I want us to make a tracked spy rover for kids of eight and up. They drive it from the next room and get live colour video and sound on a handheld remote over 2.4 GHz; the electronics team has the remote and the radio module. We're planning 100,000 a year. It will sell at about $130, so the rover can't cost us more than about $35 built and packed.

For the box, keep it under 280 mm wide, 200 mm long and 120 mm high as packed, and under 1.2 kg with cells. It should do at least 0.4 m/s on a flat floor with new cells, turn on the spot, cross a 10 mm cable and climb a 15° ramp with 250 g on a clip-on cargo deck. The deck comes later, so just leave it somewhere to clip on, and count it in the mass. The view has to go from level to at least 25° up, work in the dark out to 1.5 m, and reach the remote across a 6 m room. Kids will shove it along the floor while it's stopped. They'll also lean on it, so allow 100 N on top and a 70 N knock on the nose. It's for dry indoor use.

It runs on AA cells from any shop (up to 14.5 x 50.5 mm each). It needs a full-size SD card slot, USB type A and mini-B at the back, and a socket for our 3.5 mm accessory pin at the front. EN 71, ASTM F963 and IEC 62115 apply, so a child mustn't get at the cells without a tool, and any fastener there has to stay with the rover. We have our own toolroom, and contract factories that do plastics, rubber, castings, sheet metal, wire, turned and headed parts, textiles, printing and electronics, plus the usual catalogue suppliers.

The designer's answer:

**What the floor and the child ask of it**

I allow 1,065 g with cells and deck. With 250 g of cargo the rover weighs 1.315 kg x 9.81 = 12.9 N.

- Ramp: 12.9 N x sin 15° = 3.3 N, or 1.7 N per track.
- Turning on the spot: with grip of 0.6 and all the weight on the wheels, 107 mm apart, the scrub is 0.6 x 12.9 x 53.5 = 414 N mm. The belts run 221 mm apart, so each track must push 1.9 N.
- A hand on top: 100 N lands over x = -34, nearer the front axle. Each front wheel takes 41 N of it, and about 44 N with the rover's own weight.

**Where the bulk goes**

1. **A barrel across the body, with a pod on each side.** The barrel is 92 mm in diameter and holds cells, boards and camera. Each pod holds one track's drive. The alternative is motors in the barrel. A 24.2 mm motor on the battery bay's roof, at 35.7 mm, would reach 59.9 mm, through the main board at 40 mm and the camera's pivot at 56 mm. The motors therefore sit behind the barrel, in housings that reach inward from the pods.

2. **Six AA cells side by side, 9 V.** The supply is laid out for 2.9 A at most, or 26 W. Four cells would need 4.4 A for that, above the 3 A of the switch and the resettable fuse. The bay is 57 mm long at a 15.8 mm pitch, and opens downward.

**Getting the motor's torque to the floor**

3. **Four spur stages, 60.7:1.** That is 32/10 x (32/12)³. A 280-size motor gives 3 mN m rated. At an estimated 72% efficiency the wheel gets 0.13 N m, or 3.6 N at the belt's 36 mm outer radius. On the flat a motor takes an estimated 0.25 A. With 3 mN m at 0.5 A and 14 mN m at 2 A, that is 1.2 mN m, or 1.4 N of drag per track. Turning therefore needs 3.3 N. A worm at, say, 40% would leave only 2.0 N. At 8,000 rpm the wheel turns at 132 rpm and the belt moves at 0.48 m/s.

4. **Acetal gears, plain bores.** The last two wheels are 4 and 6.3 mm wide, because torque rises along the train. The 6 mm shaft journal rubs at only 41 mm/s, so greased moulded bores are drawn. Their wear under the belt's 23 N pull is to be worked out. The cost aim rules out four ball bearings per rover.

5. **A slip clutch on the output.** If a child presses down with 100 N and shoves, at a grip of 0.6 each track sees 30 N, or 1.1 N m. The clutch has six teeth with 55° flanks at 6 mm radius under a 30 N spring. It lets go at 30 x 6 x 1.78 = 320 N mm with friction of 0.1, and at 410 N mm with 0.2. The motor's peak, at its 1 A limit, is 6.7 mN m x 60.7 x 0.72 = 0.29 N m. The disc is nylon so that it doesn't gall on the acetal gear.

**Keeping the belts on**

6. **Toothed polyurethane belts with a sprung front wheel.** On fixed centres, 1% of stretch in a 434 mm loop would leave 4.3 mm slack. An acetal slider carries the front axle, and a spring pushes it forward with 23 N, about 19 N once the belt has stretched. In reverse, the motor's peak can pull 0.29 / 0.035 = 8.3 N in each of two runs, so 17 N.

7. **A close rear stop.** The slider can go back only 1 mm from its place with an unstretched belt, which frees 2 mm of belt. Lifting 1.7 mm teeth out over half a turn needs π x 1.7 = 5.3 mm. After 1% of lasting stretch, 2 + 4.3 = 6.3 mm comes free, and the stop alone no longer holds the belt.

8. **One spoked face for all four wheels.** Only the drums behind differ: the rear one is toothed with a hexagon socket, the front one smooth with a round bore.

**Seeing, hearing and sending**

9. **Camera tilted by hand.** A motor would add a drive, a lead and a bridge, which the cost aim doesn't allow. Two hollow trunnions lie on rubber pads squeezed by 0.7 mm. The ends of the nose opening stop the camera at level and at 30° up. An 8 mm infrared LED shines through a red window.

10. **A folding rubber mast.** The dipole's feed stands 186 mm above the floor, 84 mm above the shell. A fixed mast would make the rover 228 mm high, so it folds across the body. EPDM tube bends away from a knock.

**How the pieces are made**

- Chassis, shell, door, service panel, camera halves, pods, covers, gear cases and lids, drums, wheel faces, discs and antenna cap: ABS, injection moulded, which suits 100,000 sets. They need draft and even walls, mostly 2.5 mm on the body. The chassis needs three slides.
- Top panel, red window and antenna knuckle: moulded PC.
- Gears and sliders: moulded acetal. Clutch discs: moulded nylon.
- Belts: polyurethane, moulded as closed rings.
- Drive shafts and idler axles: cold-headed steel, tapped and plated, with a knurl on the shafts.
- Battery plates: stamped steel, nickel plated. Springs: coiled wire.
- Friction pads: die-cut rubber. Mast: extruded tube, sawn.
- Boards: FR4, etched and reflowed.
- Bought: motors, radio, dipole, camera module, LED, speaker, microphone, switches, pins, screws, washers, clips, battery receptacles and the door's insert.

One gear case and lid serve both sides. Pods and covers are handed.

**Leads**

Each motor lead runs through a 5.6 x 10.4 mm hole in the pod, which passes its plug, and through a notch in the barrel's end wall. The camera's flex leaves at the pivot, so that tilting hardly moves it. Leads to the upper shell have loops, so the shell can be lifted and unplugged. No two plugs on the main board are alike.

**Order of assembly**

1. Fit the battery contacts, switch and trimmer board to the chassis.
2. Build each gearbox with its motor and clutch, and screw it into its pod.
3. Screw the pods to the chassis. Add sliders and springs, and close the covers.
4. Fit the main and USB boards, then lay the camera on its pads.
5. Fit speaker, microphone, antenna and radio to the upper shell. Plug in, and close it with four screws from below.
6. Add the top and service panels.
7. Screw faces to drums and fit the wheels. Push the idlers back and stretch the belts over the rims.
8. Load the cells, close the door and drive its captive screw.

For service, four screws free the upper shell. To take out a gearbox, unplug its motor under the shell, then remove the belt, wheels, cover and pod, as its screw is driven from the pod's inner end.

**Check against the brief**

- Width: met, 254 mm over the spokes, under 280 mm.
- Length: met, about 181 mm with the belts tensioned, under 200 mm.
- Packed height: met, 103 mm with the mast folded, under 120 mm.
- Mass: to be tested. The 1,065 g is an allowance; weigh the first build.
- Speed: met by calculation, 0.48 m/s on the flat against 0.4 m/s. It falls to an estimated 0.36 m/s at rated torque.
- Ramp with 250 g: met on torque, 3.6 N rated against 1.7 + 1.4 = 3.1 N per track. Grip is to be tested.
- Turning on the spot: not shown. 3.6 N rated against 3.3 N is too close on estimated grip, drag and efficiency. Measure the current on carpet; if it stays above 0.5 A, the gearing must go lower. Turning on the ramp needs about 5.0 N, above the rated force, so it is only for short spells.
- 10 mm cable: met on clearance, with 16 mm under the belly. The climb over it is to be tested.
- Shoving: the clutch caps the load on the gears, but a stretched belt may jump: 2 x 0.41 / 0.035 = 23 N on the slider beats the spring's 19 N. The rear stop must change, as below. The gear teeth, at an estimated 30 MPa, are to be tested.
- 100 N on top: to be tested. The shell has a window over the main board, and its strength there is to be worked out.
- 70 N on the nose: to be tested. The nearer trunnion takes 44 N at a 4.9 mm lever, about 5 MPa.
- View: met, 0 to 30° against 25°.
- Live colour video and sound, night view and radio range: to be tested.
- Cells: met. There is 14.7 mm between ribs and 14.9 mm of height for 14.5 mm, and 57 - 50.5 - 2.1 = 4.4 mm is left for the spring.
- Card, USB and accessory pin: met on openings, 25 x 3 mm for the card, 15 mm wide for type A, 8.6 x 4.6 mm for mini-B and 3.7 mm for the pin. The boards' sockets aren't in the model yet.
- Somewhere to clip the cargo deck: met, with two 4.6 mm holes and a catch on each pod. The hold is to be tested once there is a deck.
- Safety standards: to be tested. The battery door needs a tool and keeps its screw.
- Cost: not costed. Parts, assembly and packing must be priced against $35. Hand tilt, plain bearings, shared gear cases and a shared wheel face serve it.

Trade-offs I accept:

- Without encoders, track speed is only worked out from voltage, duty and current.
- The gearboxes have no seals, so grit can get in.

Still open:

- The clutch slips only 10% above the motor's peak at its low end, which the spring's tolerance can use up. The bridge's limit must come down from 1 A.
- If a belt creeps by more than 3.3 mm, the rear stop no longer keeps its teeth in. It must become adjustable, to follow the slider forward.

design.py (build123d, millimetres) builds the pieces and their assembly, and ends with product, the parts list, where each made piece names the folder of its shop programs. Its other words: bodies: what moves as one, the first standing still; joins: how the copies of a body hold; joints: a tree, each at 0 in the pose drawn; holds_by: the pair that keeps a setting, or hand, or load; stops: copies that meet at the end of a range; couples: gears, screws, belts and cables; rolls: how it runs on the floor; springs: their two ends; cables: drawn only; order: each copy with the way it comes from, and how far; show: about six seconds of the product at work; along: threaded on before the wire is fixed; yearly: how many are made in a year; spec: the ratings, loads, sizes and flows of such a product; turn: leaves its place by turning; drives: what moves each axis; tools: tool points with their payload. Part 1 of 3:

FILE: design.py
"""Tracked spy video rover. The nose points to -x, and the left side is -y."""

from functools import cache
from math import acos, atan2, cos, degrees, hypot, pi, radians, sin, sqrt, tan

from build123d import *


# A name that ends in _W is a distance from the centre plane.
WALL, DRAFT = 2.5, 0.7
LEFT, RIGHT = -1, 1
SIDES = (LEFT, RIGHT)

# Running gear
WHEELBASE, AXLE_Z = 107, 36
FRONT_X, REAR_X = -WHEELBASE / 2, WHEELBASE / 2
BELT_W, BELT_WIDTH, BELT_THICK = 105.3, 10.8, 2
BELT_R = AXLE_Z - BELT_THICK
SPROCKET_TEETH, BELT_TEETH, BELT_TOOTH = 36, 71, 1.7
RIM_W, RIM_R, RING_R = 116.7, 35, 27
SEAT_DEPTH, DRUM_DEPTH, WEB, WEB_R = 11.9, 23.2, 2.5, 21.5
FLANGE_R, FLANGE_RIBS = 35.3, 108
SPOKES, SPOKE_WIDTH, SPOKE_RIB, SPOKE_END = 5, 8.4, 1.45, 33.2
SPOKE_CREST = [(6, -3.2), (10, -2), (14, 1.8), (18, 6), (22, 9), (26, 10.3), (30, 9.2), (34, 5.6)]
HUB_R, HUB_TOP, HUB_FLOOR, HUB_BACK = 7, -3, -6, -7.6
RIM_SCREW_R = 27.3
DRUM_HUB_R, DRUM_HUB_END, IDLER_RELIEF = 5, -20.5, 1.2
HUB_WAIST = (DRUM_HUB_END + HUB_BACK) / 2
POST_END, HUB_COLLAR = -SEAT_DEPTH - 1, 1.5  # the face's posts stand in sockets of the drum, and its collar goes over the drum's hub
DRIVE_TURN = {LEFT: 40, RIGHT: -60}
IDLER_TURN = {LEFT: 62, RIGHT: 15}

# Barrel
BARREL_X, SEAM_Z, BARREL_R, BARREL_W = -34, 56, 46, 71
END_R, END_W = 41, 82.3
BELLY_Z, TAIL_R = 16, 5
LIP_H = 1.5
TOWERS = [(BARREL_X + dx, s * 70.5) for dx in (-26, 26) for s in SIDES]
TOWER_Z = 76

# Top panel
PANEL_SEAT_R, PANEL_R, PANEL_Z = 44.8, 46.6, 62.4
PANEL_NOTCH, PANEL_HORN = (-31.2, 0), (-42.4, 35)
PANEL_EDGE = [(-39.3, 53), (-29.5, 58.3), (-21, 63.3), (-13, 67), (-4, 68.6), (16, 69.6)]
PANEL_LIP, LIP_T, LIP_BLEND = [(10, 40.5), (18.5, 27)], 1.8, 3
PANEL_SCREWS, PANEL_SCREW_Z = [(-13, s * 60) for s in SIDES], 94

# Nose; its angles run upward from the lens axis
TILT = 30
NOSE_MID, NOSE_SPAN, NOSE_W, NOSE_RISE, NOSE_FULL = 15, 36, 30.5, 4.2, 2.4
NOSE_WALL, NOSE_GAP = 2, 0.3
SKIRT_R, SKIRT_W, SKIRT_ARC = 43.1, 33.6, (-55, 83)
RED_X, RED_SIZE, RED_SEAT = 20.5, (11.5, 14.5), 0.85
LED_X, JACK_X = 17, -11.5
CAMERA_BOX, CAMERA_MID, CAMERA_Z = (48, 38), 4.5, 28
CAMERA_SCREWS = [(x, s * 13.6) for x in (-12, 20) for s in SIDES]
TRUNNION_R, SADDLE_W, PAD = 4, (34, 43), (7, 5, 3)
SADDLE_L, SADDLE_WALL, PAD_SQUEEZE = 13.6, 1.8, 0.7
SADDLES = [(BARREL_X, s * sum(SADDLE_W) / 2) for s in SIDES]
PAD_Z = SEAM_Z - TRUNNION_R - PAD[2] + PAD_SQUEEZE

# White discs: place along the barrel, angle above the horizontal, radius, radius of the cup
SPEAKER_DISC, MIC_DISC = (-48.5, 45, 15.5, 12.9), (44, 52, 12, 6.25)
DISC_THICK, CUP_WALL, CUP_SEAT, CUP_DEPTH = 1.2, 1.25, 3, 7
DISC_RIM, DISC_GROOVE, DISC_RISE = 1.8, 1.2, 0.5

# Antenna
MAST, HINGE_Z = (2.7, 59.5), 94.5
SOCKET_R, SOCKET_TOP, SOCKET_FLOOR, SOCKET_LIP = 9.6, 99.5, 86.6, 1.8
KNUCKLE_R, KNUCKLE_H, KNUCKLE_SEAT = 5.9, 17.5, 7
TUBE_D, TUBE_WALL = 9, 1.6
TUBE_L, WIRE_SLOT, WIRE_FORK, WIRE_HOLE, WIRE_Y = 122, (2.2, 7), 1.4, (3.4, 2.2), 4.6  # they pass the aerial's U.FL plug
SLEEVE_D, SLEEVE_L, RADIATOR_L, DIPOLE_Z = 6, 25, 28, 67
MAST_PAD = (MAST[0], MAST[1] + 1)  # set away from the fold, so that only the ball's cheeks squeeze it, by 0.9 at every angle

# Pods, drawn in the side view: x as in the product, y is the height, z the distance from the centre plane
POD_FRONT_R, POD_REAR, POD_REAR_R = 40.7, (REAR_X, 40), 23
POD_BACK = [(7.2, 83.2), (12, 73)]
POD_SEAM = [(6, 90.7), (16, 79.5)]
POD_FACE = [(4.5, 102), (18, 90)]
POD_CHAMFER, POD_BEVEL, POD_SOLE = 3, [(20.5, 91.7), (27.5, 102)], -119
WELL, WELL_R = (FRONT_X + 1, AXLE_Z), 39.5
HOUSING_X, HOUSING_R, HOUSING_W = 12.6, 22.2, 27.5
LOBES, LOBE_R, LOBE_W, LOBE_EDGE = [(30, 34), (46, 34)], 11.3, 17.5, 1.2
HOUSING_BLEND = 3.5
DECK_HOLES, DECK_HOLE_R = (30.8, 40.6), 2.3
DECK_CATCH = (21, 49.5)
POD_SCREWS, POD_SPIGOT_W = [(-63, 51.5), (-24, 51.5), (-6, 29)], 86.3
COVER_SCREWS = [(-46, 57), (-50.5, 24.2)]  # the lower one holds the cover down where the loaded slider prises at it
COVER_PEGS = [(-30, 87), (23, 68)]
COVER_RIBS = [(-42, 84), (-18, 76), (-6, 70)]
LEAD_HOLE, LEAD_SLOT = (0.5, 50), (5.6, 10.4)  # passes a three-way JST PH or EH plug
POD_FLOOR_W = POD_BACK[0][1] + WALL
WELL_W = POD_SEAM[0][1] + 2

# Tensioner; lengths run rearward from the idler's axis
SLIDER_X, SLIDER_HALF, SLIDER_H, SLIDER_BOSS_R = (-5, 38), 8, 4.8, 4.2
SLIDE_RANGE, SLIDE_PLAY = (-5, 1), 0.1  # the rear stop frees too little belt for a tooth to ride out
SPRING_X, SPRING_L, SPRING_FREE, SPRING_D, SPRING_WIRE, SPRING_COILS = 8, 24, 38, 4.6, 0.7, 25
AXLE_D, AXLE_HEAD = 4, (5.6, 0.8)
SLIDER_W = POD_FLOOR_W + SLIDE_PLAY
AXLE_L = RIM_W + HUB_FLOOR + 0.2 - SLIDER_W

# Gearbox, drawn about the output axis with z = 0 on the motor's face
CASE_W, CASE_R, CASE_SPAN, CASE_WALL, CASE_H = 63, 15.5, 17, 1.5, 21
FINE, COARSE, SHIFT, BACKLASH = 0.5, 0.6, 0.3, 0.1  # only the pinions are shifted
MOTOR_TEETH, PINION_TEETH, GEAR_TEETH = 10, 12, 32
PINION_Z, CLUSTER_Z, CLUSTER_H, CLUSTER_FACE = (2, 6), (3.4, 6.3, 9.2), (5.7, 7.1, 11.6), (2.5, 2.5, 4)
CLUSTER_BORE, CLUSTER_RECESS = 2.1, (2.6, 6, 1.5)
OUTPUT_Z, OUTPUT_FACE, OUTPUT_WEB, OUTPUT_HUB = 14.3, 6.3, 2, 3.3
MOTOR_AT, MOTOR_D, MOTOR_L, MOTOR_SCREW_R = (-22, 0), 24.2, 30.5, 8
PIN_D, PIN_L, PIN_Z, PIN_PRESS = 2, 22, 0.8, 0.03  # pins and motor shafts are pressed on a knurl 0.15 over their size, which is drawn smooth
PIN_SEAT_R = (PIN_D - PIN_PRESS) / 2
MOTOR_SHAFT_D, PINION_PRESS = 2, 0.04
SHAFT_D, JOURNAL_D, SHAFT_Z, SHOULDER_Z = 5, 6, -8, CASE_H - 0.15
HEX_AF, HEX_PRESS, HEX_L = 5, 0.1, 13.5
CASE_SCREWS = [(12.8, 0), (-CASE_SPAN - 12.8, 0)]
LID_BOSSES, LID_SOCKET = [(-23, s * 8.5) for s in SIDES], 1
MOUNT_H, SNOUT_R, CUP_R, CUP_Z = 17, 4.8, 5, -3.2
KEY_X, KEY_T, KEY_H = (9, 15), 1.3, 6  # a fork on the case and a rib in the pod clock the gearbox
SHAFT_L = RIM_W + HUB_FLOOR - CASE_W - SHAFT_Z
HEX_END = SHAFT_L - (HUB_FLOOR - HUB_BACK)

# Slip clutch: 30 N on flanks of 55 degrees at R6 let go at 0.32 to 0.41 N m (friction 0.1 to 0.2), above the motor's peak
CLUTCH_R, DOGS, DOG_FROM, DOG_WIDTH, DOG_H, DOG_FLANK = 7.3, 6, 4.7, 2.2, 0.8, 55
CLUTCH_D, CLUTCH_WIRE, CLUTCH_COILS, CLUTCH_L, CLUTCH_FREE = 7.6, 1, 6, 12, 17.1
WASHER, CLIP = (5.3, 9, 1), (4, 9, 0.7)  # ISO 7092 M5 and DIN 6799 4: inside, outside and thickness
CLUTCH_Z, CLUTCH_SEAT = OUTPUT_Z + OUTPUT_WEB + 0.05, OUTPUT_Z - OUTPUT_HUB - CLUTCH_L
CLIP_Z = CLUTCH_SEAT - WASHER[2] - CLIP[2]

# Battery bay for six IEC LR6 (AA) cells
CELL_D, CELL_L, CELL_PITCH, CELLS = 14.3, 50.3, 15.8, 6
BAY_X, BAY_L, BAY_TOP, BAY_WALL, DOOR_T = -24.3, 57, 33.9, 1.8, 3
BAY_WIDTH, DOOR_Z, ROOF_Z = CELLS * CELL_PITCH, BELLY_Z + DOOR_T, BAY_TOP + BAY_WALL
CELL_Z = (DOOR_Z + BAY_TOP) / 2
CELL_YS = [(k - (CELLS - 1) / 2) * CELL_PITCH for k in range(CELLS)]
DOOR_SIZE, DOOR_SCREW, DOOR_HOOKS = (BAY_L + 2.8, BAY_WIDTH + 2.8), (BAY_X, -53.5), (BAY_X - 16, BAY_X + 16)
HOOK_Z, INSERT_D, INSERT_L = DOOR_T + BAY_WALL + 0.25, 3.5, 4
DOOR_BOSS, DOOR_BOSS_H, DOOR_NECK, DOOR_HEAD_Z = (4.2, 3), 8.2, (2.1, 1.5), 2.3
DOOR_SCREW_L, DOOR_THREAD_L, DOOR_WAIST = 10, 4, 1.8
STRIP_T, CONTACT_H, CONTACT_GAP, DOME_D, DOME_H = 0.5, 14.4, 1.6, 1.6, 1.1
TAB, TAB_HOLE = (2.8, 9.5), (1.2, 3.3)  # a DIN 46244 blade, 2.8 x 0.5, and its detent hole
COIL_D, COIL_WIRE, COIL_TURNS, COIL_FREE = 6.6, 0.7, 2.5, 6.5  # it stays within the 7 of an LR6 cell's minus contact
COIL_L = BAY_L - CELL_L - DOME_H - 2 * STRIP_T

# Boards and bought units
MAIN_X, MAIN_W, MAIN_Z, BOARD_T, THIN_BOARD_T = (-44, 8.6), 65, 40, 1.6, 1.2
MAIN_SCREWS = [(x, s * y) for x, y in ((2.5, 44), (-39.5, 27)) for s in SIDES]
SPARE_HOLES = [(x, s * 61) for x in (-40, 4.5) for s in SIDES]
USB_SCREWS, USB_Z, USB_SIZE, USB_Y = [(0, s * 20) for s in SIDES], 47, (18, 47), -7
MINI_USB_Y = 9
SERVICE_AT, SERVICE_SIZE, SERVICE_T, SERVICE_SPAN, TRIMMER_Z = (-32, -68), (34, 16), 1.5, 26, 31
SERVICE_Z = BELLY_Z + 1.9  # sunk by its screws' heads
SERVICE_SCREWS = [(SERVICE_AT[0] + s * SERVICE_SPAN / 2, SERVICE_AT[1]) for s in SIDES]
CONTROL_XS, TRIMMER_Y, BUTTON_Y = (-4.5, 4.5), 3, -2
RADIO_AT, RADIO_SPAN, RADIO_Z = (-36, MAST[1]), 28, 89  # it hangs in the upper shell, beside the antenna
RADIO_PLUG, AERIAL_PLUG = (0, 6), (14, -6)
RADIO_SCREWS = [(RADIO_AT[0] + s * RADIO_SPAN / 2, RADIO_AT[1]) for s in SIDES]
SWITCH_AT, SWITCH_SPAN, SWITCH_THROW, KNOB_L, FINGER_WELL = (-5, -59), 15, 3, 8, (9.6, 10)
SWITCH_Z = BELLY_Z + KNOB_L
SWITCH_SCREWS = [(SWITCH_AT[0] + s * SWITCH_SPAN / 2, SWITCH_AT[1]) for s in SIDES]
MOTOR_BOARD, MOTOR_BOARD_MID, MOTOR_BOARD_T, TERMINAL_R, CAN_LUG = (22, 26), (0, 3), 1, 8.5, (7, 8.5)

# Self-tapping screws: radius of the pilot hole, the clearance hole and the boss
PILOT, CLEAR, BOSS = 1.03, 1.45, 2.7
SMALL_PILOT, SMALL_CLEAR, SMALL_BOSS = 0.87, 1.2, 2.2

CUT, KEEP = Mode.SUBTRACT, Mode.INTERSECT
ORIGIN = [(0, 0)]
STANDING = (Align.CENTER, Align.CENTER, Align.MIN)


# ---------------------------------------------------------------- features


def polar(r, angle):
    return r * cos(radians(angle)), r * sin(radians(angle))


def lean(height, draft=DRAFT):
    return abs(height) * tan(radians(draft))


def post(spots, root, tip, r, draft=DRAFT, mode=Mode.ADD):
    """Round posts or core holes along z: radius r at the tip, wider at the root by the draft."""
    wide, height = r + lean(tip - root, draft), abs(tip - root)
    with Locations(*[(x, y, min(root, tip)) for x, y in spots]):
        if draft:
            Cone(*((wide, r) if tip > root else (r, wide)), height, align=STANDING, mode=mode)
        else:
            Cylinder(r, height, align=STANDING, mode=mode)


def hole(spots, mouth, end, r, draft=0):
    post(spots, mouth, end, r, draft, CUT)


def bore(spots, mouth, end, r, draft=0):
    """A hole for a pin or shaft, with a lead-in at its mouth."""
    hole(spots, mouth, end, r, draft)
    hole(spots, mouth, mouth + (0.35 if end > mouth else -0.35), r + (lean(end - mouth, draft) - 0.02 if draft else 0), 40)


def pilot(spots, mouth, end, r):
    """A drafted hole for a self-tapping screw; r holds 2 below its mouth."""
    bore(spots, mouth, end, r - lean(abs(end - mouth) - 2), DRAFT)


def rib(spots, root, tip, length, width, draft=DRAFT, corner=0, mode=Mode.ADD):
    """Oblong ribs, pads or pockets along z: length by width at the tip, larger at the root by the draft."""
    with BuildPart() as block:
        for z, more in ((root, lean(tip - root, draft)), (tip, 0)):
            with BuildSketch(Plane.XY.offset(z)):
                if corner:
                    RectangleRounded(length + 2 * more, width + 2 * more, corner + more)
                else:
                    Rectangle(length + 2 * more, width + 2 * more)
        loft(ruled=True)
    with Locations(*spots):
        add(block.part, mode=mode)


def pocket(spots, mouth, floor, length, width, draft=0, corner=0):
    rib(spots, mouth, floor, length, width, draft, corner, CUT)


def outline(points):
    """A flat polygon through the points."""
    area = sum(a[0] * b[1] - a[1] * b[0] for a, b in zip(points, [*points[1:], points[0]]))
    with BuildSketch() as sketch:
        Polygon(*(points if area > 0 else points[::-1]), align=None)
    return sketch.sketch


def prism(sketch, root, tip, draft=0, mode=Mode.ADD, plane=Plane.XY):
    """The sketch drawn from root to tip along the plane's normal, narrowing by the draft."""
    way = 1 if tip > root else -1
    if draft:
        with BuildPart() as drawn:
            extrude(Plane.XY * sketch if way > 0 else mirror(sketch, Plane.XY, mode=Mode.PRIVATE), abs(tip - root), dir=(0, 0, way), taper=draft)
        add(drawn.part.moved(plane.offset(root).location), mode=mode)
    else:
        extrude(plane.offset(root) * sketch, abs(tip - root), dir=plane.z_dir * way, mode=mode)


def turned(points, mode=Mode.ADD):
    """A profile of (radius, z) points, revolved about z."""
    revolve(Plane.XZ * outline(points), Axis.Z, mode=mode)


def facing(angle, y=0, out=0):
    """A frame on the barrel's axis whose z points forward and upward by the angle."""
    return Location((BARREL_X, y, SEAM_Z), (0, angle - 90, 0)) * Location((0, 0, out))


def on_side(side, x, z, w, turn=0):
    """A frame whose z points outboard on that side."""
    return Location((x, side * w, z), (-side * 90, 0, 0)) * Rotation(0, 0, turn)


def upside_down(x, y, z):
    return Location((x, y, z), (180, 0, 0))


# ---------------------------------------------------------------- barrel


def barrel_profile(inset, way=1):
    """The barrel's rear or front half seen from above, with its coned ends run on past the end faces."""
    slope = (BARREL_R - END_R) / (END_W - BARREL_W)
    r, w = BARREL_R - inset, BARREL_W - inset * slope / 2
    half = [(0, w + 14), (r - 14 * slope, w + 14), (r, w)]
    return outline([(BARREL_X + way * x, y) for x, y in [*half, *[(x, -y) for x, y in half[::-1]]]])


@cache
def barrel(inset=0):
    """The upper half of the barrel."""
    with BuildPart() as body:
        with BuildSketch(Plane.XY.offset(SEAM_Z)) as half:
            add(barrel_profile(inset))
            fillet(half.vertices().group_by(Axis.X)[-1], 3 - inset)
        revolve(axis=Axis((BARREL_X, 0, SEAM_Z), (0, -1, 0)), revolution_arc=180)
        rib([(BARREL_X, 0)], SEAM_Z, SEAM_Z + 50, 120, 2 * (END_W - inset - lean(50)), mode=KEEP)
    return body.part


@cache
def tub(inset=0):
    """The chassis as a solid: round at the nose, with a flat belly and an upright tail. Slides form its end faces."""
    floor, draft = BELLY_Z + inset, DRAFT if inset else 0
    with BuildPart() as body:
        revolve(Plane.XY.offset(SEAM_Z) * barrel_profile(inset, -1), Axis((BARREL_X, 0, SEAM_Z), (0, -1, 0)), 90)
        with BuildPart() as tail:
            prism(barrel_profile(inset), SEAM_Z, floor, 1)
            fillet([e for e in tail.edges().group_by(Axis.Z)[0] if e.center().X > BARREL_X + END_R - 6], TAIL_R - inset)
        rib([(BARREL_X + 1, 0)], SEAM_Z, floor, 2, 2 * END_W + 2, 0)
        rib([(BARREL_X, 0)], SEAM_Z, floor, 120, 2 * (END_W - inset - lean(SEAM_Z - floor, draft)), draft, mode=KEEP)
    return body.part


def seam_plan(inset):
    """The outline of the seam between chassis and shell."""
    corner = [(BARREL_R, BARREL_W), (END_R, END_W)]
    quarter = [*corner, *[(-x, y) for x, y in corner[::-1]]]
    with BuildSketch() as plan:
        with Locations((BARREL_X, 0)):
            add(outline([*quarter, *[(-x, -y) for x, y in quarter]]))
        offset(amount=-inset, kind=Kind.INTERSECTION)
    return plan.sketch


def nose_edge(turns, grow=0):
    """Points round the nose's oval, as seen along the lens axis."""
    full = lambda v: (1 if v > 0 else -1) * abs(v) ** (2 / NOSE_FULL)
    return [(BARREL_R * sin(radians(NOSE_MID + NOSE_SPAN * full(c))) + grow * full(c), (NOSE_W + grow) * full(s)) for c, s in (polar(1, t) for t in turns)]


def nose_oval(grow=0):
    with BuildSketch() as oval:
        with BuildLine():
            for turn in range(0, 360, 30):
                ThreePointArc(*nose_edge((turn - 15, turn, turn + 15), grow))
        make_face()
    return oval.sketch


@cache
def nose_opening(upper, grow=0):
    """What the nose sweeps out of the shell or the chassis. Its two ends are the camera's stops."""
    wide = NOSE_W + 1 + grow
    with BuildPart() as opening:
        with BuildSketch(Plane(facing(TILT if upper else 0, out=20))):
            with BuildLine():
                if upper:
                    arch = nose_edge(range(-75, 76, 15), NOSE_GAP + grow)
                    edge = Spline((-26, -wide), (-8, 0.3 - wide), (8, 0.6 - wide), *arch, (8, wide - 0.6), (-8, wide - 0.3), (-26, wide))
                    Line(edge @ 1, edge @ 0)
                else:
                    chin = BARREL_R * sin(radians(NOSE_SPAN - NOSE_MID)) + NOSE_GAP + grow
                    edge = EllipticalCenterArc((3, 0), chin + 3, wide + 0.3, start_angle=90, arc_size=180)
                    Line(edge @ 1, edge @ 0)
            make_face()
        extrude(amount=35)
    return opening.part


@cache
def panel_plan(grow=0):
    """The top panel seen from above, as a drafted solid, with its cut-out for the antenna."""
    with BuildPart() as plan:
        for z, more in ((PANEL_Z - grow, grow), (SEAM_Z + 50, grow + (0.6 if grow else -0.6))):
            horn = (PANEL_HORN[0] - grow, PANEL_HORN[1] - grow)
            edge = [(PANEL_EDGE[0][0] - grow, PANEL_EDGE[0][1] + more), *[(x, y + more) for x, y in PANEL_EDGE[1:]]]
            with BuildSketch(Plane.XY.offset(z)):
                with BuildLine():
                    ThreePointArc((horn[0], -horn[1]), (PANEL_NOTCH[0] - grow, 0), horn)
                    for s in SIDES:
                        Line((horn[0], s * horn[1]), (edge[0][0], s * edge[0][1]))
                        Spline(*[(x, s * y) for x, y in edge])
                    Line(edge[-1], (edge[-1][0], -edge[-1][1]))
                make_face()
        loft(ruled=True)
        if not grow:
            reach = SOCKET_R + 0.4
            rib([(MAST[0] + 20 - reach, MAST[1] + 20 - reach)], SEAM_Z + 52, SEAM_Z, 40, 40, corner=reach, mode=CUT)
    return plan.part


def roll(r, length=200):
    """A cylinder on the barrel's axis."""
    with BuildPart() as body:
        with Locations((BARREL_X, 0, SEAM_Z)):
            Cylinder(r, length, rotation=(90, 0, 180))
    return body.part


def disc_hole(disc):
    y, angle, _, cup = disc
    with BuildPart() as drill:
        with Locations(facing(angle, y, BARREL_R - 5)):
            Cylinder(cup + 0.15, 8, align=STANDING)
    return drill.part


def make_upper_shell():
    top = SEAM_Z + 50
    with BuildPart() as room:
        add(barrel(WALL))
        post([MAST], top, SOCKET_FLOOR - 2, KNUCKLE_R + 1.8, mode=CUT)
        post([MAST], SEAM_Z, SOCKET_FLOOR - 2, SOCKET_R - WALL - 0.5, 1)
        post(TOWERS, top, TOWER_Z, BOSS, mode=CUT)
        post(RADIO_SCREWS, top, RADIO_Z, SMALL_BOSS, mode=CUT)
        post(PANEL_SCREWS, top, PANEL_SCREW_Z - 3.2, 5.6, mode=CUT)
        post(PANEL_SCREWS, PANEL_SCREW_Z - 3, PANEL_SCREW_Z - 8.5, SMALL_BOSS, mode=CUT)
        for size in ((7, 1.2), (1.2, 7)):  # ribs that hold the camera's trunnions down
            rib(SADDLES, top, SEAM_Z + TRUNNION_R + 0.1, *size, 0.55, mode=CUT)
    with BuildPart() as recess:
        add(panel_plan(0.2))
        add(roll(PANEL_SEAT_R), mode=CUT)
    with BuildPart() as socket:
        post([MAST], SEAM_Z, SOCKET_TOP, SOCKET_R - lean(SOCKET_TOP - SEAM_Z, 1), 1)
        fillet(socket.edges().sort_by(Axis.Z)[-1], SOCKET_LIP)
    with BuildPart() as shell:
        add(barrel())
        add(recess.part, mode=CUT)
        add(socket.part)
        add(room.part, mode=CUT)
        prism(seam_plan(1), SEAM_Z, SEAM_Z + LIP_H + 0.2, mode=CUT)
        add(nose_opening(True), mode=CUT)
        pocket([(-9, 0)], top, SEAM_Z + 20, 18, 76, DRAFT, 7)  # window over the main board
        for disc in (SPEAKER_DISC, MIC_DISC):
            add(disc_hole(disc), mode=CUT)
        pilot(TOWERS, TOWER_Z, TOWER_Z + 14, PILOT)
        pilot(RADIO_SCREWS, RADIO_Z, RADIO_Z + 7, SMALL_PILOT)
        hole(PANEL_SCREWS, top, PANEL_SCREW_Z - 1.5, 3.95, DRAFT)
        pilot(PANEL_SCREWS, PANEL_SCREW_Z - 1.5, PANEL_SCREW_Z - 7.5, SMALL_PILOT)
        # Antenna socket: a bore, a slanted mouth, the notch that the mast folds into, and holes for pin and wire
        hole([MAST], SOCKET_TOP, SOCKET_FLOOR, KNUCKLE_R + 0.05, DRAFT)
        mouth = outline([(MAST[1] - 11, HINGE_Z - 6), (MAST[1] - 1.5, SOCKET_TOP + 0.5), (MAST[1] - 11, SOCKET_TOP + 0.5)])
        prism(mouth, MAST[0] - 10, MAST[0] + 10, mode=CUT, plane=Plane.YZ)
        with BuildSketch(Plane.XZ.offset(-MAST[1] + 1)):
            with Locations((MAST[0], HINGE_Z)):
                Circle(KNUCKLE_R + 0.2)
                Trapezoid(2 * KNUCKLE_R + 0.8, 8, 88.5, rotation=180, align=(Align.CENTER, Align.MAX))
        extrude(amount=10, mode=CUT)
        with Locations((*MAST, HINGE_Z)):
            Cylinder(PIN_SEAT_R, 19, rotation=(0, 90, 0), mode=CUT)
        pocket([(MAST[0], MAST[1] + WIRE_Y)], SOCKET_FLOOR, SOCKET_FLOOR - 2.5, *WIRE_HOLE, corner=1)
    return shell.part


def make_top_panel():
    rise = PANEL_Z + LIP_T + LIP_BLEND - SEAM_Z
    blend = (BARREL_X + sqrt((PANEL_R + LIP_BLEND) ** 2 - rise ** 2) - 0.05, SEAM_Z + rise)
    with BuildPart() as panel:
        add(roll(PANEL_R))
        add(roll(PANEL_SEAT_R), mode=CUT)
        add(panel_plan(), mode=KEEP)
        with BuildPart(mode=Mode.PRIVATE) as lip:
            prism(outline([*PANEL_LIP, *[(x, -y) for x, y in PANEL_LIP[::-1]]]), PANEL_Z, blend[1] - 0.7, DRAFT)
            with BuildSketch(Plane.XZ):
                with Locations((blend[0] + 10, blend[1])):
                    SlotCenterToCenter(20, 2 * LIP_BLEND)
            extrude(amount=50, both=True, mode=CUT)
            add(roll(PANEL_SEAT_R + 0.5), mode=CUT)
        add(lip.part)
        with BuildPart(mode=Mode.PRIVATE) as cups:
            post(PANEL_SCREWS, SEAM_Z + 50, PANEL_SCREW_Z - 1.5, 3.75)
            add(roll(PANEL_SEAT_R + 0.5), mode=KEEP)
        add(cups.part)
        hole(PANEL_SCREWS, SEAM_Z + 50, PANEL_SCREW_Z, 2.45, DRAFT)
        hole(PANEL_SCREWS, PANEL_SCREW_Z, PANEL_SCREW_Z - 2, SMALL_CLEAR)
    return panel.part


def contact_ribs():
    """Places of the T ribs that hold the contacts: the way that each wall faces, and y."""
    edges = [(k - CELLS / 2) * CELL_PITCH for k in range(CELLS + 1)]
    return [(1, edges[k]) for k in (0, 1, 3, 5, 6)] + [(-1, edges[k]) for k in (0, 2, 4, 6)]


@cache
def port_holes():
    """Openings for an SD card (24 x 2.1) and a USB mini-B plug, with a recess for the plug's grip (10.6 x 8.5)."""
    tail, mini = BARREL_X + BARREL_R, (MINI_USB_Y, MAIN_Z + BOARD_T + 2.1)
    with BuildPart() as ports:
        for middle, size, depth in (((0, MAIN_Z - 1.7), (25, 3), 3), (mini, (8.6, 4.6), 3), (mini, (12, 9), 1.65)):
            with BuildSketch(Plane.YZ.offset(tail - depth)):
                with Locations(middle):
                    RectangleRounded(*size, 0.6)
            extrude(amount=depth + 3)
    return ports.part


def door_boss(grow=0, rise=0):
    """The battery door's screw boss, or its seat. The cone draws the door into place from wherever its hooks leave it."""
    root, tip = (r + grow for r in DOOR_BOSS)
    with BuildPart() as boss:
        turned([(0, 0), (root, 0), (root - lean(DOOR_T), DOOR_T + rise), (tip, DOOR_BOSS_H + rise), (0, DOOR_BOSS_H + rise)])
    return boss.part


def make_chassis():
    bay, plinth_z, insert_z = [(BAY_X, 0)], DOOR_Z + BAY_WALL, BELLY_Z + DOOR_BOSS_H
    service_seat = SERVICE_Z + SERVICE_T
    saddle_width = SADDLE_W[1] - SADDLE_W[0]
    with BuildPart() as room:
        add(tub(WALL))
        rib(bay, BELLY_Z, ROOF_Z, BAY_L + 2 * BAY_WALL, BAY_WIDTH + 2 * BAY_WALL, corner=2, mode=CUT)
        rib(bay, BELLY_Z, plinth_z, DOOR_SIZE[0] + 4, DOOR_SIZE[1] + 4, corner=3, mode=CUT)
        add(door_boss(0.2 + BAY_WALL, BAY_WALL).moved(Location((*DOOR_SCREW, BELLY_Z))), mode=CUT)
        post([DOOR_SCREW], BELLY_Z, insert_z + INSERT_L + 2.6, INSERT_D, mode=CUT)
        rib([(BAY_X, DOOR_SCREW[1] + 3)], BELLY_Z, insert_z + INSERT_L + 2, 4, 4, mode=CUT)
        rib([SERVICE_AT], BELLY_Z, service_seat + BAY_WALL, SERVICE_SIZE[0] + 3.6, SERVICE_SIZE[1] + 3.6, corner=3.5, mode=CUT)
        rib([SWITCH_AT], BELLY_Z, SWITCH_Z - 0.2, *[v + 2 * BAY_WALL for v in FINGER_WELL], corner=3.3, mode=CUT)
        post(TOWERS, BELLY_Z, SEAM_Z, 4.5 + lean(TOWER_Z - SEAM_Z), mode=CUT)
    with BuildPart() as lip:
        prism(seam_plan(1.15), SEAM_Z, SEAM_Z + LIP_H)
        prism(seam_plan(WALL - 0.1), SEAM_Z, SEAM_Z + LIP_H, mode=CUT)
        pocket([(BARREL_X - BARREL_R, 0)], SEAM_Z, SEAM_Z + LIP_H, 10, 2 * SKIRT_W + 2)
    with BuildPart() as chassis:
        add(tub())
        add(room.part, mode=CUT)
        add(lip.part)
        add(nose_opening(False), mode=CUT)
        # Screw towers, sunk from below; a rim on each takes the shell's boss
        post(TOWERS, SEAM_Z, TOWER_Z + 1, 4.5 - lean(1))
        hole(TOWERS, BELLY_Z, TOWER_Z - 2, 2.75, DRAFT)
        hole(TOWERS, TOWER_Z + 1, TOWER_Z, BOSS + 0.15, 20)
        hole(TOWERS, TOWER_Z, TOWER_Z - 2, CLEAR)
        # Camera saddles: a hollow stand, a pocket for the pad, and a fork for the trunnion
        rib(SADDLES, ROOF_Z, SEAM_Z + 2, SADDLE_L, saddle_width)
        pocket(SADDLES, SEAM_Z + 2, PAD_Z, 2 * TRUNNION_R + 0.8, PAD[1] + 0.4, DRAFT)
        pocket(SADDLES, SEAM_Z + 2, SEAM_Z, 2 * TRUNNION_R + 0.3, saddle_width + 1)
        add(roll(TRUNNION_R + 0.15, 2 * SADDLE_W[1] + 1), mode=CUT)
        # Battery bay
        pocket(bay, BELLY_Z, BAY_TOP, BAY_L, BAY_WIDTH, 0.55)
        pocket(SADDLES, BAY_TOP, PAD_Z - SADDLE_WALL, SADDLE_L - 2 * SADDLE_WALL, saddle_width - 2 * SADDLE_WALL, DRAFT)
        rib([(BAY_X + 4, y + CELL_PITCH / 2) for y in CELL_YS[:-1]], BAY_TOP, CELL_Z - 1, 30, 1.1)
        rib([(BAY_X - way * (BAY_L / 2 - 0.4), y) for way, y in contact_ribs()], BAY_TOP, DOOR_Z, 1.8, 0.95, 0.55)
        rib([(BAY_X - way * (BAY_L / 2 - 1.65), y) for way, y in contact_ribs()], BAY_TOP, DOOR_Z, 0.95, 4.2, 0.55)
        pocket([(BAY_X - BAY_L / 2 + 0.55, y) for y in (CELL_YS[0], CELL_YS[-1])], BAY_TOP, ROOF_Z, 1.1, TAB[0] + 0.4)
        pocket([(BAY_X, 0.3)], BELLY_Z, DOOR_Z, DOOR_SIZE[0] + 0.4, DOOR_SIZE[1] + 1, DRAFT, 1.7)
        pocket([(x, BAY_WIDTH / 2 + 0.7) for x in DOOR_HOOKS], BELLY_Z, plinth_z + 2.4, 8.6, 3, DRAFT)
        pocket([(BAY_X, DOOR_SCREW[1] + 2.5)], BELLY_Z, DOOR_Z, 8.4, 5)
        add(door_boss(0.25).moved(Location((*DOOR_SCREW, BELLY_Z))), mode=CUT)
        hole([DOOR_SCREW], insert_z, insert_z + INSERT_L + 1, INSERT_D / 2)  # for an M2.5 brass insert, whose knurl melts in
        # Service opening, and the well in which a finger works the switch
        post(SERVICE_SCREWS, service_seat + 1, TRIMMER_Z, SMALL_BOSS)
        pocket([SERVICE_AT], BELLY_Z, service_seat, SERVICE_SIZE[0] + 0.4, SERVICE_SIZE[1] + 0.4, DRAFT, 2.2)
        pocket([SERVICE_AT], service_seat, service_seat + BAY_WALL, SERVICE_SPAN - 7, SERVICE_SIZE[1] - 3.5, corner=1.5)
        pilot(SERVICE_SCREWS, TRIMMER_Z, service_seat, SMALL_PILOT)
        pocket([SWITCH_AT], BELLY_Z, SWITCH_Z - 2, *FINGER_WELL, DRAFT, 1.5)
        pocket([SWITCH_AT], SWITCH_Z - 2, SWITCH_Z, 3.8 + SWITCH_THROW, 3.8, corner=0.4)
        # Posts for the boards and the switch
        for spots, root, tip in ((MAIN_SCREWS, ROOF_Z, MAIN_Z), (USB_SCREWS, ROOF_Z, USB_Z), (SWITCH_SCREWS, BELLY_Z + WALL, SWITCH_Z)):
            post(spots, root, tip, SMALL_BOSS)
            pilot(spots, tip, root - 0.7, SMALL_PILOT)
        rib([(x, s * (BAY_WIDTH / 2 + 0.7)) for x in (-38, -17) for s in SIDES], ROOF_Z, MAIN_Z, 4, 1.2)
        # Spigots for the pods, notches for the motor leads, and the ports
        for s in SIDES:
            for x, z in POD_SCREWS:
                with Locations(on_side(s, x, z, 0)):
                    post(ORIGIN, END_W, POD_SPIGOT_W, BOSS + 0.1)
                    pilot(ORIGIN, POD_SPIGOT_W, END_W - 3, PILOT)
        pocket([(LEAD_HOLE[0], s * (END_W - 1)) for s in SIDES], SEAM_Z + 2, LEAD_HOLE[1] - LEAD_SLOT[1] / 2, 6, 5, 2)
        pocket([(BARREL_X + BARREL_R - 1, USB_Y)], SEAM_Z + 2, USB_Z + THIN_BOARD_T - 0.3, 5, 15, 1)  # USB type A
        add(port_holes(), mode=CUT)
    return chassis.part


def make_battery_door():
    """Drawn about the middle of its outer face. The screw's waist stays in the neck; undone, its head stands out as a grip."""
    screw, edge = [(0, DOOR_SCREW[1])], DOOR_SIZE[1] / 2
    hooks = [x - BAY_X for x in DOOR_HOOKS]
    with BuildPart() as door:
        with BuildSketch():
            RectangleRounded(*DOOR_SIZE, 1.5)
            with Locations((0, DOOR_SCREW[1] + 3)):
                Rectangle(8, 6)
        extrude(amount=DOOR_T)
        with Locations(*screw):
            add(door_boss())
        hole(screw, 0, DOOR_HEAD_Z, 2.7, DRAFT)
        hole(screw, DOOR_HEAD_Z, DOOR_BOSS_H, DOOR_NECK[0] / 2)
        hole(screw, DOOR_BOSS_H, DOOR_HEAD_Z + DOOR_NECK[1], CLEAR, DRAFT)
        barb = [(edge + dy, HOOK_Z + dz) for dy, dz in ((0, 0), (2.1, 0), (2.1, 1), (1.4, 1.4), (-1.5, 1.4))]
        hook = outline([(edge - 2.2, DOOR_T), (edge, DOOR_T), *barb])
        for x in hooks:
            prism(hook, x - 4, x + 4, plane=Plane.YZ)
        rib([(0, y + CELL_PITCH / 2) for y in CELL_YS[:-1]], DOOR_T, DOOR_T + 2.8, 40, 1.2)
    return door.part


def make_service_panel():
    """Covers the trimmers and the recessed reset and mode switches; a pin or a driver reaches each through a hole."""
    with BuildPart() as panel:
        with BuildSketch():
            RectangleRounded(*SERVICE_SIZE, 2)
        extrude(amount=SERVICE_T)
        rib(ORIGIN, SERVICE_T, SERVICE_T + 1.5, SERVICE_SPAN - 7.4, SERVICE_SIZE[1] - 3.9, corner=1.4)
        pocket(ORIGIN, SERVICE_T + 1.5, SERVICE_T, SERVICE_SPAN - 9.8, SERVICE_SIZE[1] - 6.3, corner=0.6)
        hole([(s * SERVICE_SPAN / 2, 0) for s in SIDES], 0, SERVICE_T, SMALL_CLEAR)
        hole([(x, -y) for x in CONTROL_XS for y in (TRIMMER_Y, BUTTON_Y)], 0, SERVICE_T, 1.5)
    return panel.part


def disc_roll(r):
    """A cylinder on the barrel's axis, in a disc's own frame."""
    with BuildPart() as body:
        with Locations((0, 0, -BARREL_R)):
            Cylinder(r, 120, rotation=(90, 0, 0))
    return body.part


def make_disc(disc, grille):
    """A white disc that follows the barrel, with a raised rim and middle, and a cup behind it for the speaker or microphone."""
    _, _, r, cup = disc
    with BuildPart() as groove:
        with BuildSketch(Plane.XY.offset(-4)):
            Circle(r - DISC_RIM)
            Circle(r - DISC_RIM - DISC_GROOVE, mode=CUT)
        extrude(amount=8)
        add(disc_roll(BARREL_R + DISC_THICK), mode=CUT)
    with BuildPart() as back:
        add(disc_roll(BARREL_R))
        post(ORIGIN, 1, -CUP_DEPTH, cup - lean(8, 0.8), 0.8, CUT)
    with BuildPart() as room:
        post(ORIGIN, -CUP_SEAT, 1, cup - CUP_WALL - 1, 0)
        add(disc_roll(BARREL_R), mode=KEEP)
    with BuildPart() as cover:
        post(ORIGIN, -CUP_DEPTH, 4, r, 0)
        add(disc_roll(BARREL_R + DISC_THICK + DISC_RISE), mode=KEEP)
        add(groove.part, mode=CUT)
        add(back.part, mode=CUT)
        add(room.part, mode=CUT)
        hole(ORIGIN, -CUP_DEPTH, -CUP_SEAT, cup - CUP_WALL, 0.8)
        hole([polar(ring, 360 * k / n) for ring, n in grille for k in range(n)], -CUP_SEAT, 4, 0.6)
    return cover.part


def make_speaker_disc():
    return make_disc(SPEAKER_DISC, [(0, 1), (3.5, 6), (7, 12)])


def make_microphone_disc():
    return make_disc(MIC_DISC, [(0, 1), (2.7, 6)])


# ---------------------------------------------------------------- camera, drawn about its pivot: z is the lens axis and x is up


def crown_radius(angle, y, bulge):
    """The nose is a plateau that flares down to the barrel; the red window bulges from it."""
    out = (abs((angle - NOSE_MID) / NOSE_SPAN) ** NOSE_FULL + abs(y / NOSE_W) ** NOSE_FULL) ** (1 / NOSE_FULL)
    t = min(max((1.06 - out) / 0.6, 0), 1)
    window = hypot((50 * sin(radians(angle)) - RED_X) / RED_SIZE[0], y / RED_SIZE[1])
    return BARREL_R + NOSE_RISE * t * t * (3 - 2 * t) + bulge * 0.3 ** (window * window)


@cache
def crown(depth=0, bulge=0):
    """The nose's outer form, lofted across the barrel, and sunk by the depth."""
    with BuildPart() as body:
        for y in range(-36, 37, 4):
            points = [polar(crown_radius(a, y, bulge) - depth, 90 - a) for a in range(-30, 63, 4)]
            with BuildSketch(Plane.XZ.offset(-y)):
                with BuildLine():
                    add(Edge.make_spline(points, parameters=list(range(len(points)))))
                    Polyline(points[-1], (points[-1][0], 10), (points[0][0], 10), points[0])
                make_face()
        loft()
    return body.part


@cache
def nose(depth=0):
    """Skirt and crown as one solid, sunk by the depth."""
    with BuildPart() as body:
        add(crown(depth))
        prism(nose_oval(lean(22, 1) - depth), 15, 59, 1, KEEP)
        Cylinder(SKIRT_R - depth, 100, rotation=(90, 0, 0))
    return body.part


def red_oval(grow=0):
    with BuildSketch() as oval:
        with Locations((RED_X, 0)):
            Ellipse(RED_SIZE[0] + grow, RED_SIZE[1] + grow)
    return oval.sketch


def skirt_ends():
    return [polar(SKIRT_R - NOSE_WALL, 90 - angle) for angle in SKIRT_ARC]


def make_camera_front():
    (low_x, low_z), (high_x, high_z) = skirt_ends()
    with BuildPart() as collar:
        rib([(CAMERA_MID, 0)], 55, CAMERA_Z, *CAMERA_BOX, corner=3)
        pocket([(CAMERA_MID, 0)], CAMERA_Z, 55, CAMERA_BOX[0] - 3.2, CAMERA_BOX[1] - 3.2, 0.55, 1.4)
        post(CAMERA_SCREWS, 55, CAMERA_Z + THIN_BOARD_T, SMALL_BOSS)
        rib([(x, y * 1.2) for x, y in CAMERA_SCREWS], 55, CAMERA_Z + THIN_BOARD_T, 1.2, 3)
        rib([(JACK_X - 1.5, 0)], 55, CAMERA_Z + 10, 9, 6, corner=2.9)
        post(ORIGIN, 55, CAMERA_Z + 16, 6.2, 12)
    with BuildPart() as room:
        add(nose(NOSE_WALL))
        add(collar.part, mode=CUT)
    with BuildPart() as seat:
        prism(red_oval(0.15), 30, 60)
        add(crown(RED_SEAT), mode=CUT)
    with BuildPart() as front:
        add(nose())
        add(room.part, mode=CUT)
        rib(ORIGIN, 0, 55, 2 * (SKIRT_R - 0.45 - lean(55)), 2 * (SKIRT_W - lean(55)), mode=KEEP)
        prism(outline([(-50, low_z), (low_x + 1, low_z), (high_x - 1, high_z), (50, high_z), (50, -1), (-50, -1)]), -50, 50, mode=CUT, plane=Plane.XZ)
        add(seat.part, mode=CUT)
        hole([(LED_X + 1, 0)], 55, 35, 6.5)
        hole(ORIGIN, 55, 40, 4.2)
        hole(ORIGIN, 55, CAMERA_Z + 18.5, 4.6, 32)  # lens hood
        hole([(JACK_X, 0)], 55, CAMERA_Z + 10, 1.85, DRAFT)  # socket for a 3.5 mm accessory pin
        pilot(CAMERA_SCREWS, CAMERA_Z + THIN_BOARD_T, CAMERA_Z + 9, SMALL_PILOT)
    return front.part


@cache
def funnel(inset=0):
    """The camera's back narrows from the board to the hub."""
    low, high = CAMERA_MID - CAMERA_BOX[0] / 2 + inset, CAMERA_MID + CAMERA_BOX[0] / 2 - inset
    knee, r = CAMERA_Z - 5 + inset / 3, 7 - inset
    with BuildPart() as body:
        with BuildSketch(Plane.XZ):
            with BuildLine():
                Polyline(polar(r, 205), (low - 1, knee), (low - 1, CAMERA_Z), (high + 1, CAMERA_Z), (high + 1, knee), polar(r, -45))
                ThreePointArc(polar(r, -45), (0, -r), polar(r, 205))
            make_face()
        extrude(amount=30, both=True)
        rib([(CAMERA_MID, 0)], CAMERA_Z, -10, high - low - 2 * lean(38), CAMERA_BOX[1] - 2 * inset - 2 * lean(38), corner=2.8 - inset, mode=KEEP)
    return body.part


def make_camera_back():
    """Closes the camera, and carries the trunnions."""
    with BuildPart() as room:
        add(funnel(1.6))
        post(CAMERA_SCREWS, 0, CAMERA_Z, 4.1, mode=CUT)
    with BuildPart() as back:
        add(funnel())
        for s in SIDES:
            with Locations(on_side(s, 0, 0, 0)):
                post(ORIGIN, CAMERA_BOX[1] / 2 - 1, SADDLE_W[0] - 0.35, 5.3)
                post(ORIGIN, SADDLE_W[0] - 0.35, SADDLE_W[1], TRUNNION_R, 0)
                hole(ORIGIN, SADDLE_W[0] - 1.8, CAMERA_BOX[1] / 2, 2.2, DRAFT)
                hole(ORIGIN, SADDLE_W[1], SADDLE_W[0] - 1.8, 2.2 + lean(SADDLE_W[0] - 1.8 - CAMERA_BOX[1] / 2), DRAFT)
        add(room.part, mode=CUT)
        hole(CAMERA_SCREWS, 0, CAMERA_Z - 1.6, 2.4, DRAFT)
        hole(CAMERA_SCREWS, CAMERA_Z, CAMERA_Z - 1.6, SMALL_CLEAR)
        pocket(ORIGIN, -8, -4, 3.5, 20, corner=1)  # way out for the flex and the switch's lead
    return back.part


def make_red_window():
    with BuildPart() as window:
        add(crown(-0.3, 1.3))
        prism(red_oval(), 30, 60, mode=KEEP)
        add(crown(RED_SEAT - 0.05), mode=CUT)
    return window.part


def make_friction_pad():
    """One lies squeezed under each trunnion of the camera, and one under the antenna's knuckle."""
    with BuildPart() as pad:
        with BuildSketch():
            RectangleRounded(*PAD[:2], 0.6)
        extrude(amount=PAD[2])
    return pad.part


# ---------------------------------------------------------------- antenna


def make_antenna_knuckle():
    """Drawn about its hinge. A fork for the aerial lead runs right round its ball end, so the same two cheeks rub on the pad all the way."""
    with BuildPart() as knuckle:
        Sphere(KNUCKLE_R, arc_size2=0, align=(Align.CENTER, Align.CENTER, Align.MAX))
        post(ORIGIN, 0, KNUCKLE_H, KNUCKLE_R - lean(KNUCKLE_H))
        fillet(knuckle.edges().sort_by(Axis.Z)[-1], 0.5)
        hole(ORIGIN, KNUCKLE_H, KNUCKLE_SEAT, TUBE_D / 2 + 0.02, DRAFT)
        pocket(ORIGIN, KNUCKLE_SEAT, WIRE_FORK, *WIRE_SLOT, 0.55, 1)
        pocket(ORIGIN, -KNUCKLE_R, WIRE_FORK, WIRE_SLOT[0], 2 * KNUCKLE_R + 1, 0.55)
        Cylinder(PIN_D / 2 + 0.1, 14, rotation=(0, 90, 0), mode=CUT)
    return knuckle.part


def make_antenna_tube():
    """A stiff rubber sleeve round the dipole and its lead; it bends away from a knock."""
    with BuildPart() as tube:
        with BuildSketch():
            Circle(TUBE_D / 2)
            Circle(TUBE_D / 2 - TUBE_WALL, mode=CUT)
        extrude(amount=TUBE_L)
    return tube.part


def make_antenna_cap():
    """Closes the tube with a round tip."""
    with BuildPart() as cap:
        Cylinder(TUBE_D / 2 + 0.3, 4, align=STANDING)
        fillet(cap.edges().sort_by(Axis.Z)[-1], 3.5)
        post(ORIGIN, 0, -5, TUBE_D / 2 - TUBE_WALL - 0.1)
        hole(ORIGIN, -5, 2, 1.7, DRAFT)
    return cap.part


# ---------------------------------------------------------------- pods


def pod_slope():
    """The angle of the upward normal of the pod's straight back."""
    dx, dy = POD_REAR[0] - BARREL_X, POD_REAR[1] - SEAM_Z
    return degrees(atan2(dy, dx) + acos((POD_FRONT_R - POD_REAR_R) / hypot(dx, dy)))


def pod_outline(inset=0):
    """An arc round the barrel and one round the gearbox, joined by a sloping back and a flat sole."""
    up = pod_slope()
    front = lambda angle: Vector(BARREL_X, SEAM_Z) + Vector(polar(POD_FRONT_R, angle))
    rear = lambda angle: Vector(POD_REAR) + Vector(polar(POD_REAR_R, angle))
    toe = front(POD_SOLE) - Vector(POD_REAR)
    down = degrees(atan2(toe.Y, toe.X) + acos(POD_REAR_R / toe.length))
    with BuildSketch() as sketch:
        with BuildLine():
            ThreePointArc(front(up), front(180), front(POD_SOLE))
            Line(front(POD_SOLE), rear(down))
            ThreePointArc(rear(down), rear(0), rear(up))
            Line(rear(up), front(up))
        make_face()
        fillet(sketch.vertices().sort_by(Axis.X)[0], 14)
        if inset:
            offset(amount=-inset)
    return sketch.sketch


def jog(step, shift=0, outboard=True):
    """All that lies outboard or inboard of a face that steps inward behind the barrel."""
    (x0, w0), (x1, w1) = step
    slant = shift * tan(atan2(w0 - w1, x1 - x0) / 2)
    far = 140 if outboard else 0
    with BuildPart() as side:
        plan = outline([(-120, w0 + shift), (x0 + slant, w0 + shift), (x1 + slant, w1 + shift), (120, w1 + shift), (120, far), (-120, far)])
        prism(plan, -130, 20, plane=Plane.XZ)
    return side.part


def housing_outline(inset=0):
    r, front = HOUSING_R - inset, HOUSING_X - 8
    with BuildSketch() as sketch:
        with BuildLine():
            Polyline((REAR_X, POD_REAR[1] + r), (front, POD_REAR[1] + r), (front, POD_REAR[1] - r), (REAR_X, POD_REAR[1] - r))
            ThreePointArc((REAR_X, POD_REAR[1] - r), (REAR_X + r, POD_REAR[1]), (REAR_X, POD_REAR[1] + r))
        make_face()
    return sketch.sketch


def lobe(inset):
    """One half of the bulge on the motor housing's end."""
    with BuildPart() as bulge:
        post(ORIGIN, HOUSING_W + inset, LOBE_W + inset, LOBE_R - inset - 0.9, 5)
        if not inset:
            fillet(bulge.edges().sort_by(Axis.Z)[0], LOBE_EDGE)
    return bulge.part

def housing_blend():
    """The cove between the motor housing's top and the pod's back; it runs out under the sloping edge."""
    top, back = POD_REAR[1] + HOUSING_R - 0.2, POD_BACK[1][1] + 0.2
    with BuildPart() as cove:
        with BuildSketch(Plane.YZ.offset(HOUSING_X + 0.3)):
            with BuildLine():
                RadiusArc((top, back - HOUSING_BLEND), (top + HOUSING_BLEND, back), 1.1 * HOUSING_BLEND)
                Polyline((top + HOUSING_BLEND, back), (top, back), (top, back - HOUSING_BLEND))
            make_face()
        extrude(amount=REAR_X - HOUSING_X - 1)
        prism(pod_outline(0.5), back + 1, back - 5, DRAFT, KEEP)
    return cove.part


@cache
def pod_body(inset=0):
    """The inner half of a pod with its motor housing and the housing's bulge, as a solid."""
    seam, root, end, edge = POD_SEAM[0][1], POD_BACK[1][1] + inset, HOUSING_W + inset, POD_CHAMFER - 0.6 * inset
    with BuildPart() as housing:
        prism(housing_outline(inset), root + 0.5, end, DRAFT)
        chamfer(housing.edges().group_by(Axis.Z)[0], edge)
        prism(pod_outline(inset + 0.3), root + 0.5, end, DRAFT, KEEP)
        rib([(HOUSING_X + inset + lean(root - end) + 50, POD_REAR[1])], root + 0.5, end, 100, 100, mode=KEEP)
        with Locations(*LOBES):
            add(lobe(inset))
    with BuildPart() as body:
        prism(pod_outline(inset), seam, POD_BACK[1][1] - 1, DRAFT)
        add(jog(POD_BACK, inset), mode=KEEP)
        add(housing.part)
        if not inset:
            add(housing_blend())
    return body.part


def deck_holes():
    """Two holes on the seam of the sloping back take the pegs of the cargo deck."""
    up = pod_slope()
    (nx, ny), (tx, ty) = polar(1, up), polar(POD_FRONT_R, up)
    with BuildPart() as holes:
        for x in DECK_HOLES:
            z = SEAM_Z + ty - (x - BARREL_X - tx) * nx / ny
            with Locations(Plane((x, z, POD_SEAM[1][1]), z_dir=(nx, ny, 0))):
                Cylinder(DECK_HOLE_R, 2 * WALL + 1.6)
    return holes.part


def make_left_pod():
    seam, axle, tower_w = POD_SEAM[0][1], [(REAR_X, AXLE_Z)], CASE_W - MOUNT_H
    front, rear = FRONT_X + SLIDER_X[0] + SLIDE_RANGE[0], FRONT_X + SLIDER_X[1] + SLIDE_RANGE[1]
    floor = POD_FLOOR_W - 0.5
    with BuildPart() as room:
        add(pod_body(WALL))
        post(axle, LOBE_W, tower_w + 1.2, 4.5, mode=CUT)
        rib([(REAR_X + KEY_X[0] + 7, AXLE_Z)], HOUSING_W, CASE_W - 0.5, 14, KEY_T, 0.55, mode=CUT)
        post(POD_SCREWS, floor, POD_SPIGOT_W + 1.7, 4.6, mode=CUT)
        post(COVER_SCREWS, floor, seam, BOSS, mode=CUT)
        post(COVER_PEGS[:1], floor, seam, BOSS, mode=CUT)
        post(COVER_PEGS[1:], POD_BACK[1][1], POD_SEAM[1][1], BOSS, mode=CUT)
        # Guides, end stops and spring seat of the tensioner
        rib([((front + rear) / 2, AXLE_Z + s * (SLIDER_HALF + SLIDE_PLAY + 0.75)) for s in SIDES], floor, seam, rear - front, 1.4, 0.55, mode=CUT)
        rib([(front - 2.1, AXLE_Z - 1.5)], floor, seam, 4, 7, 0.55, mode=CUT)
        rib([(rear + 0.8, AXLE_Z)], floor, seam, 1.5, 2 * SLIDER_HALF + 3, 0.55, mode=CUT)
        rib([(FRONT_X + SPRING_X + SPRING_L + 1.05, AXLE_Z)], floor, seam, 2, SPRING_D, 0.55, mode=CUT)
    with BuildPart() as pod:
        add(pod_body())
        post(axle, HOUSING_W + 1, LOBE_W, 5, 5)
        add(room.part, mode=CUT)
        add(jog(POD_SEAM), mode=CUT)
        hole(LOBES[:1], LOBE_W, LOBE_W + 0.6, 7, 45)
        hole([(LOBES[1][0] - 2.5, LOBES[1][1])], LOBE_W, LOBE_W + 0.6, 4.5, 45)
        rib([DECK_CATCH], HOUSING_W, HOUSING_W - 3, 5, 1.6, 3, 0.5)
        hole(axle, LOBE_W, tower_w - 1.8, 2.75, DRAFT)
        hole(axle, tower_w + 1.2, tower_w, BOSS + 0.15, 20)
        hole(axle, tower_w, tower_w - 1.8, CLEAR)
        hole(POD_SCREWS, POD_BACK[0][1], POD_SPIGOT_W, BOSS + 0.25, 3)
        hole(POD_SCREWS, POD_SPIGOT_W, seam, CLEAR)
        pilot(COVER_SCREWS, seam, POD_BACK[0][1], PILOT)
        bore(COVER_PEGS[:1], seam, seam - 5, 1.4)
        bore(COVER_PEGS[1:], POD_SEAM[1][1], POD_SEAM[1][1] - 4.5, 1.4)
        pocket([LEAD_HOLE], POD_BACK[0][1], POD_FLOOR_W, *LEAD_SLOT, corner=1)
        add(deck_holes(), mode=CUT)
    return pod.part


def make_right_pod():
    with BuildPart() as pod:
        add(mirror(make_left_pod(), Plane.XY, mode=Mode.PRIVATE))
    return pod.part


@cache
def cover_body(inset=0):
    """The outer half of a pod as a solid: chamfered all round, bevelled below, and sunk for the idler."""
    (z0, w0), (z1, w1) = POD_BEVEL
    shift = inset * sqrt(2)
    with BuildPart() as body:
        prism(pod_outline(inset), POD_SEAM[1][1], POD_FACE[0][1] + 1, DRAFT)
        add(jog(POD_FACE, -inset), mode=CUT)
        rim = [e for e in body.edges() if min(v.Z for v in e.vertices()) > POD_SEAM[1][1] + 1 and max(v.X for v in e.vertices()) - min(v.X for v in e.vertices()) > 1]
        chamfer(rim, POD_CHAMFER - 0.6 * inset)
        bevel = outline([(2 * z0 - z1 + shift, 2 * w0 - w1), (2 * z1 - z0 + shift, 2 * w1 - w0), (0, 2 * w1 - w0)])
        prism(bevel, -100, 100, mode=CUT, plane=Plane.YZ)
        hole([WELL], POD_FACE[0][1] + 1, WELL_W - min(inset, 2), WELL_R + inset, 2)
    return body.part


def make_left_pod_cover():
    seam, rear_face = POD_SEAM[0][1], POD_FACE[1][1]
    sockets = [(REAR_X + x, AXLE_Z + y) for x, y in LID_BOSSES]
    with BuildPart() as cover:
        add(cover_body())
        add(cover_body(WALL), mode=CUT)
        add(jog(POD_SEAM), mode=KEEP)
        for spot, joint, face in zip(COVER_PEGS, (seam, POD_SEAM[1][1]), (POD_FACE[0][1], rear_face)):
            post([spot], face - 1, joint, 1.9)
            post([spot], joint, joint - 3.5, 1.2)
        rib(COVER_RIBS, POD_FACE[0][1] - 1, seam + 2, 1.4, 10)
        with BuildSketch(Plane.XY.offset(seam)):
            with Locations((FRONT_X + sum(SLIDE_RANGE) / 2, AXLE_Z)):
                SlotCenterToCenter(SLIDE_RANGE[1] - SLIDE_RANGE[0], 2 * SLIDER_BOSS_R + 0.8)
        extrude(amount=WELL_W - seam, mode=CUT)
        hole(COVER_SCREWS, seam, WELL_W, CLEAR)
        bore([(REAR_X, AXLE_Z)], rear_face - WALL, rear_face, SNOUT_R + 0.2)
        hole(sockets, rear_face - WALL, rear_face - WALL + LID_SOCKET, BOSS + 0.1, 35)
        hole(sockets, rear_face - WALL, rear_face, CLEAR)
        add(deck_holes(), mode=CUT)
    return cover.part


def make_right_pod_cover():
    with BuildPart() as cover:
        add(mirror(make_left_pod_cover(), Plane.XY, mode=Mode.PRIVATE))
    return cover.part


# ---------------------------------------------------------------- tensioner


def make_slider():
    """Carries the idler's axle; the spring lies in its fork."""
    (front, rear), fork = SLIDER_X, SPRING_D + 0.6
    plan = [(front, 3), (front + 4, SLIDER_HALF), (rear, SLIDER_HALF), (rear, fork / 2), (SPRING_X, fork / 2)]
    with BuildPart() as slider:
        prism(outline([*plan, *[(x, -y) for x, y in plan[::-1]]]), 0, SLIDER_H, 0.55)
        pocket([((rear + 4) / 2, s * (SLIDER_HALF + fork / 2) / 2) for s in SIDES], SLIDER_H, 1.6, rear - 7, 2.6, 1, 1)
        pocket([(SPRING_X - 2.5, 0)], SLIDER_H, 1.6, 2, 4.4, 1, 0.8)
        post(ORIGIN, SLIDER_H, RIM_W + DRUM_HUB_END - 0.3 - SLIDER_W, SLIDER_BOSS_R - 0.1)
        hole(ORIGIN, 0, 14, AXLE_D / 2 - 0.04)
        bore(ORIGIN, 0, AXLE_HEAD[1] + 0.2, AXLE_HEAD[0] / 2 + 0.1)
    return slider.part


def make_coil(d, wire, length):
    """The room that a coil spring takes as fitted."""
    with BuildPart() as spring:
        with BuildSketch():
            Circle(d / 2)
            Circle(d / 2 - wire, mode=CUT)
        extrude(amount=length)
    return spring.part


def make_tension_spring():
    """Pushes the idler forward with 23 N as drawn and 19 N once the belt has stretched; the motor's peak pulls it back with 16 N."""
    return make_coil(SPRING_D, SPRING_WIRE, SPRING_L)


WHEEL_THREAD, TAP_DRILL, TAP_DEPTH, DRILL_DEPTH = 2.5, 2.05, 7, 9
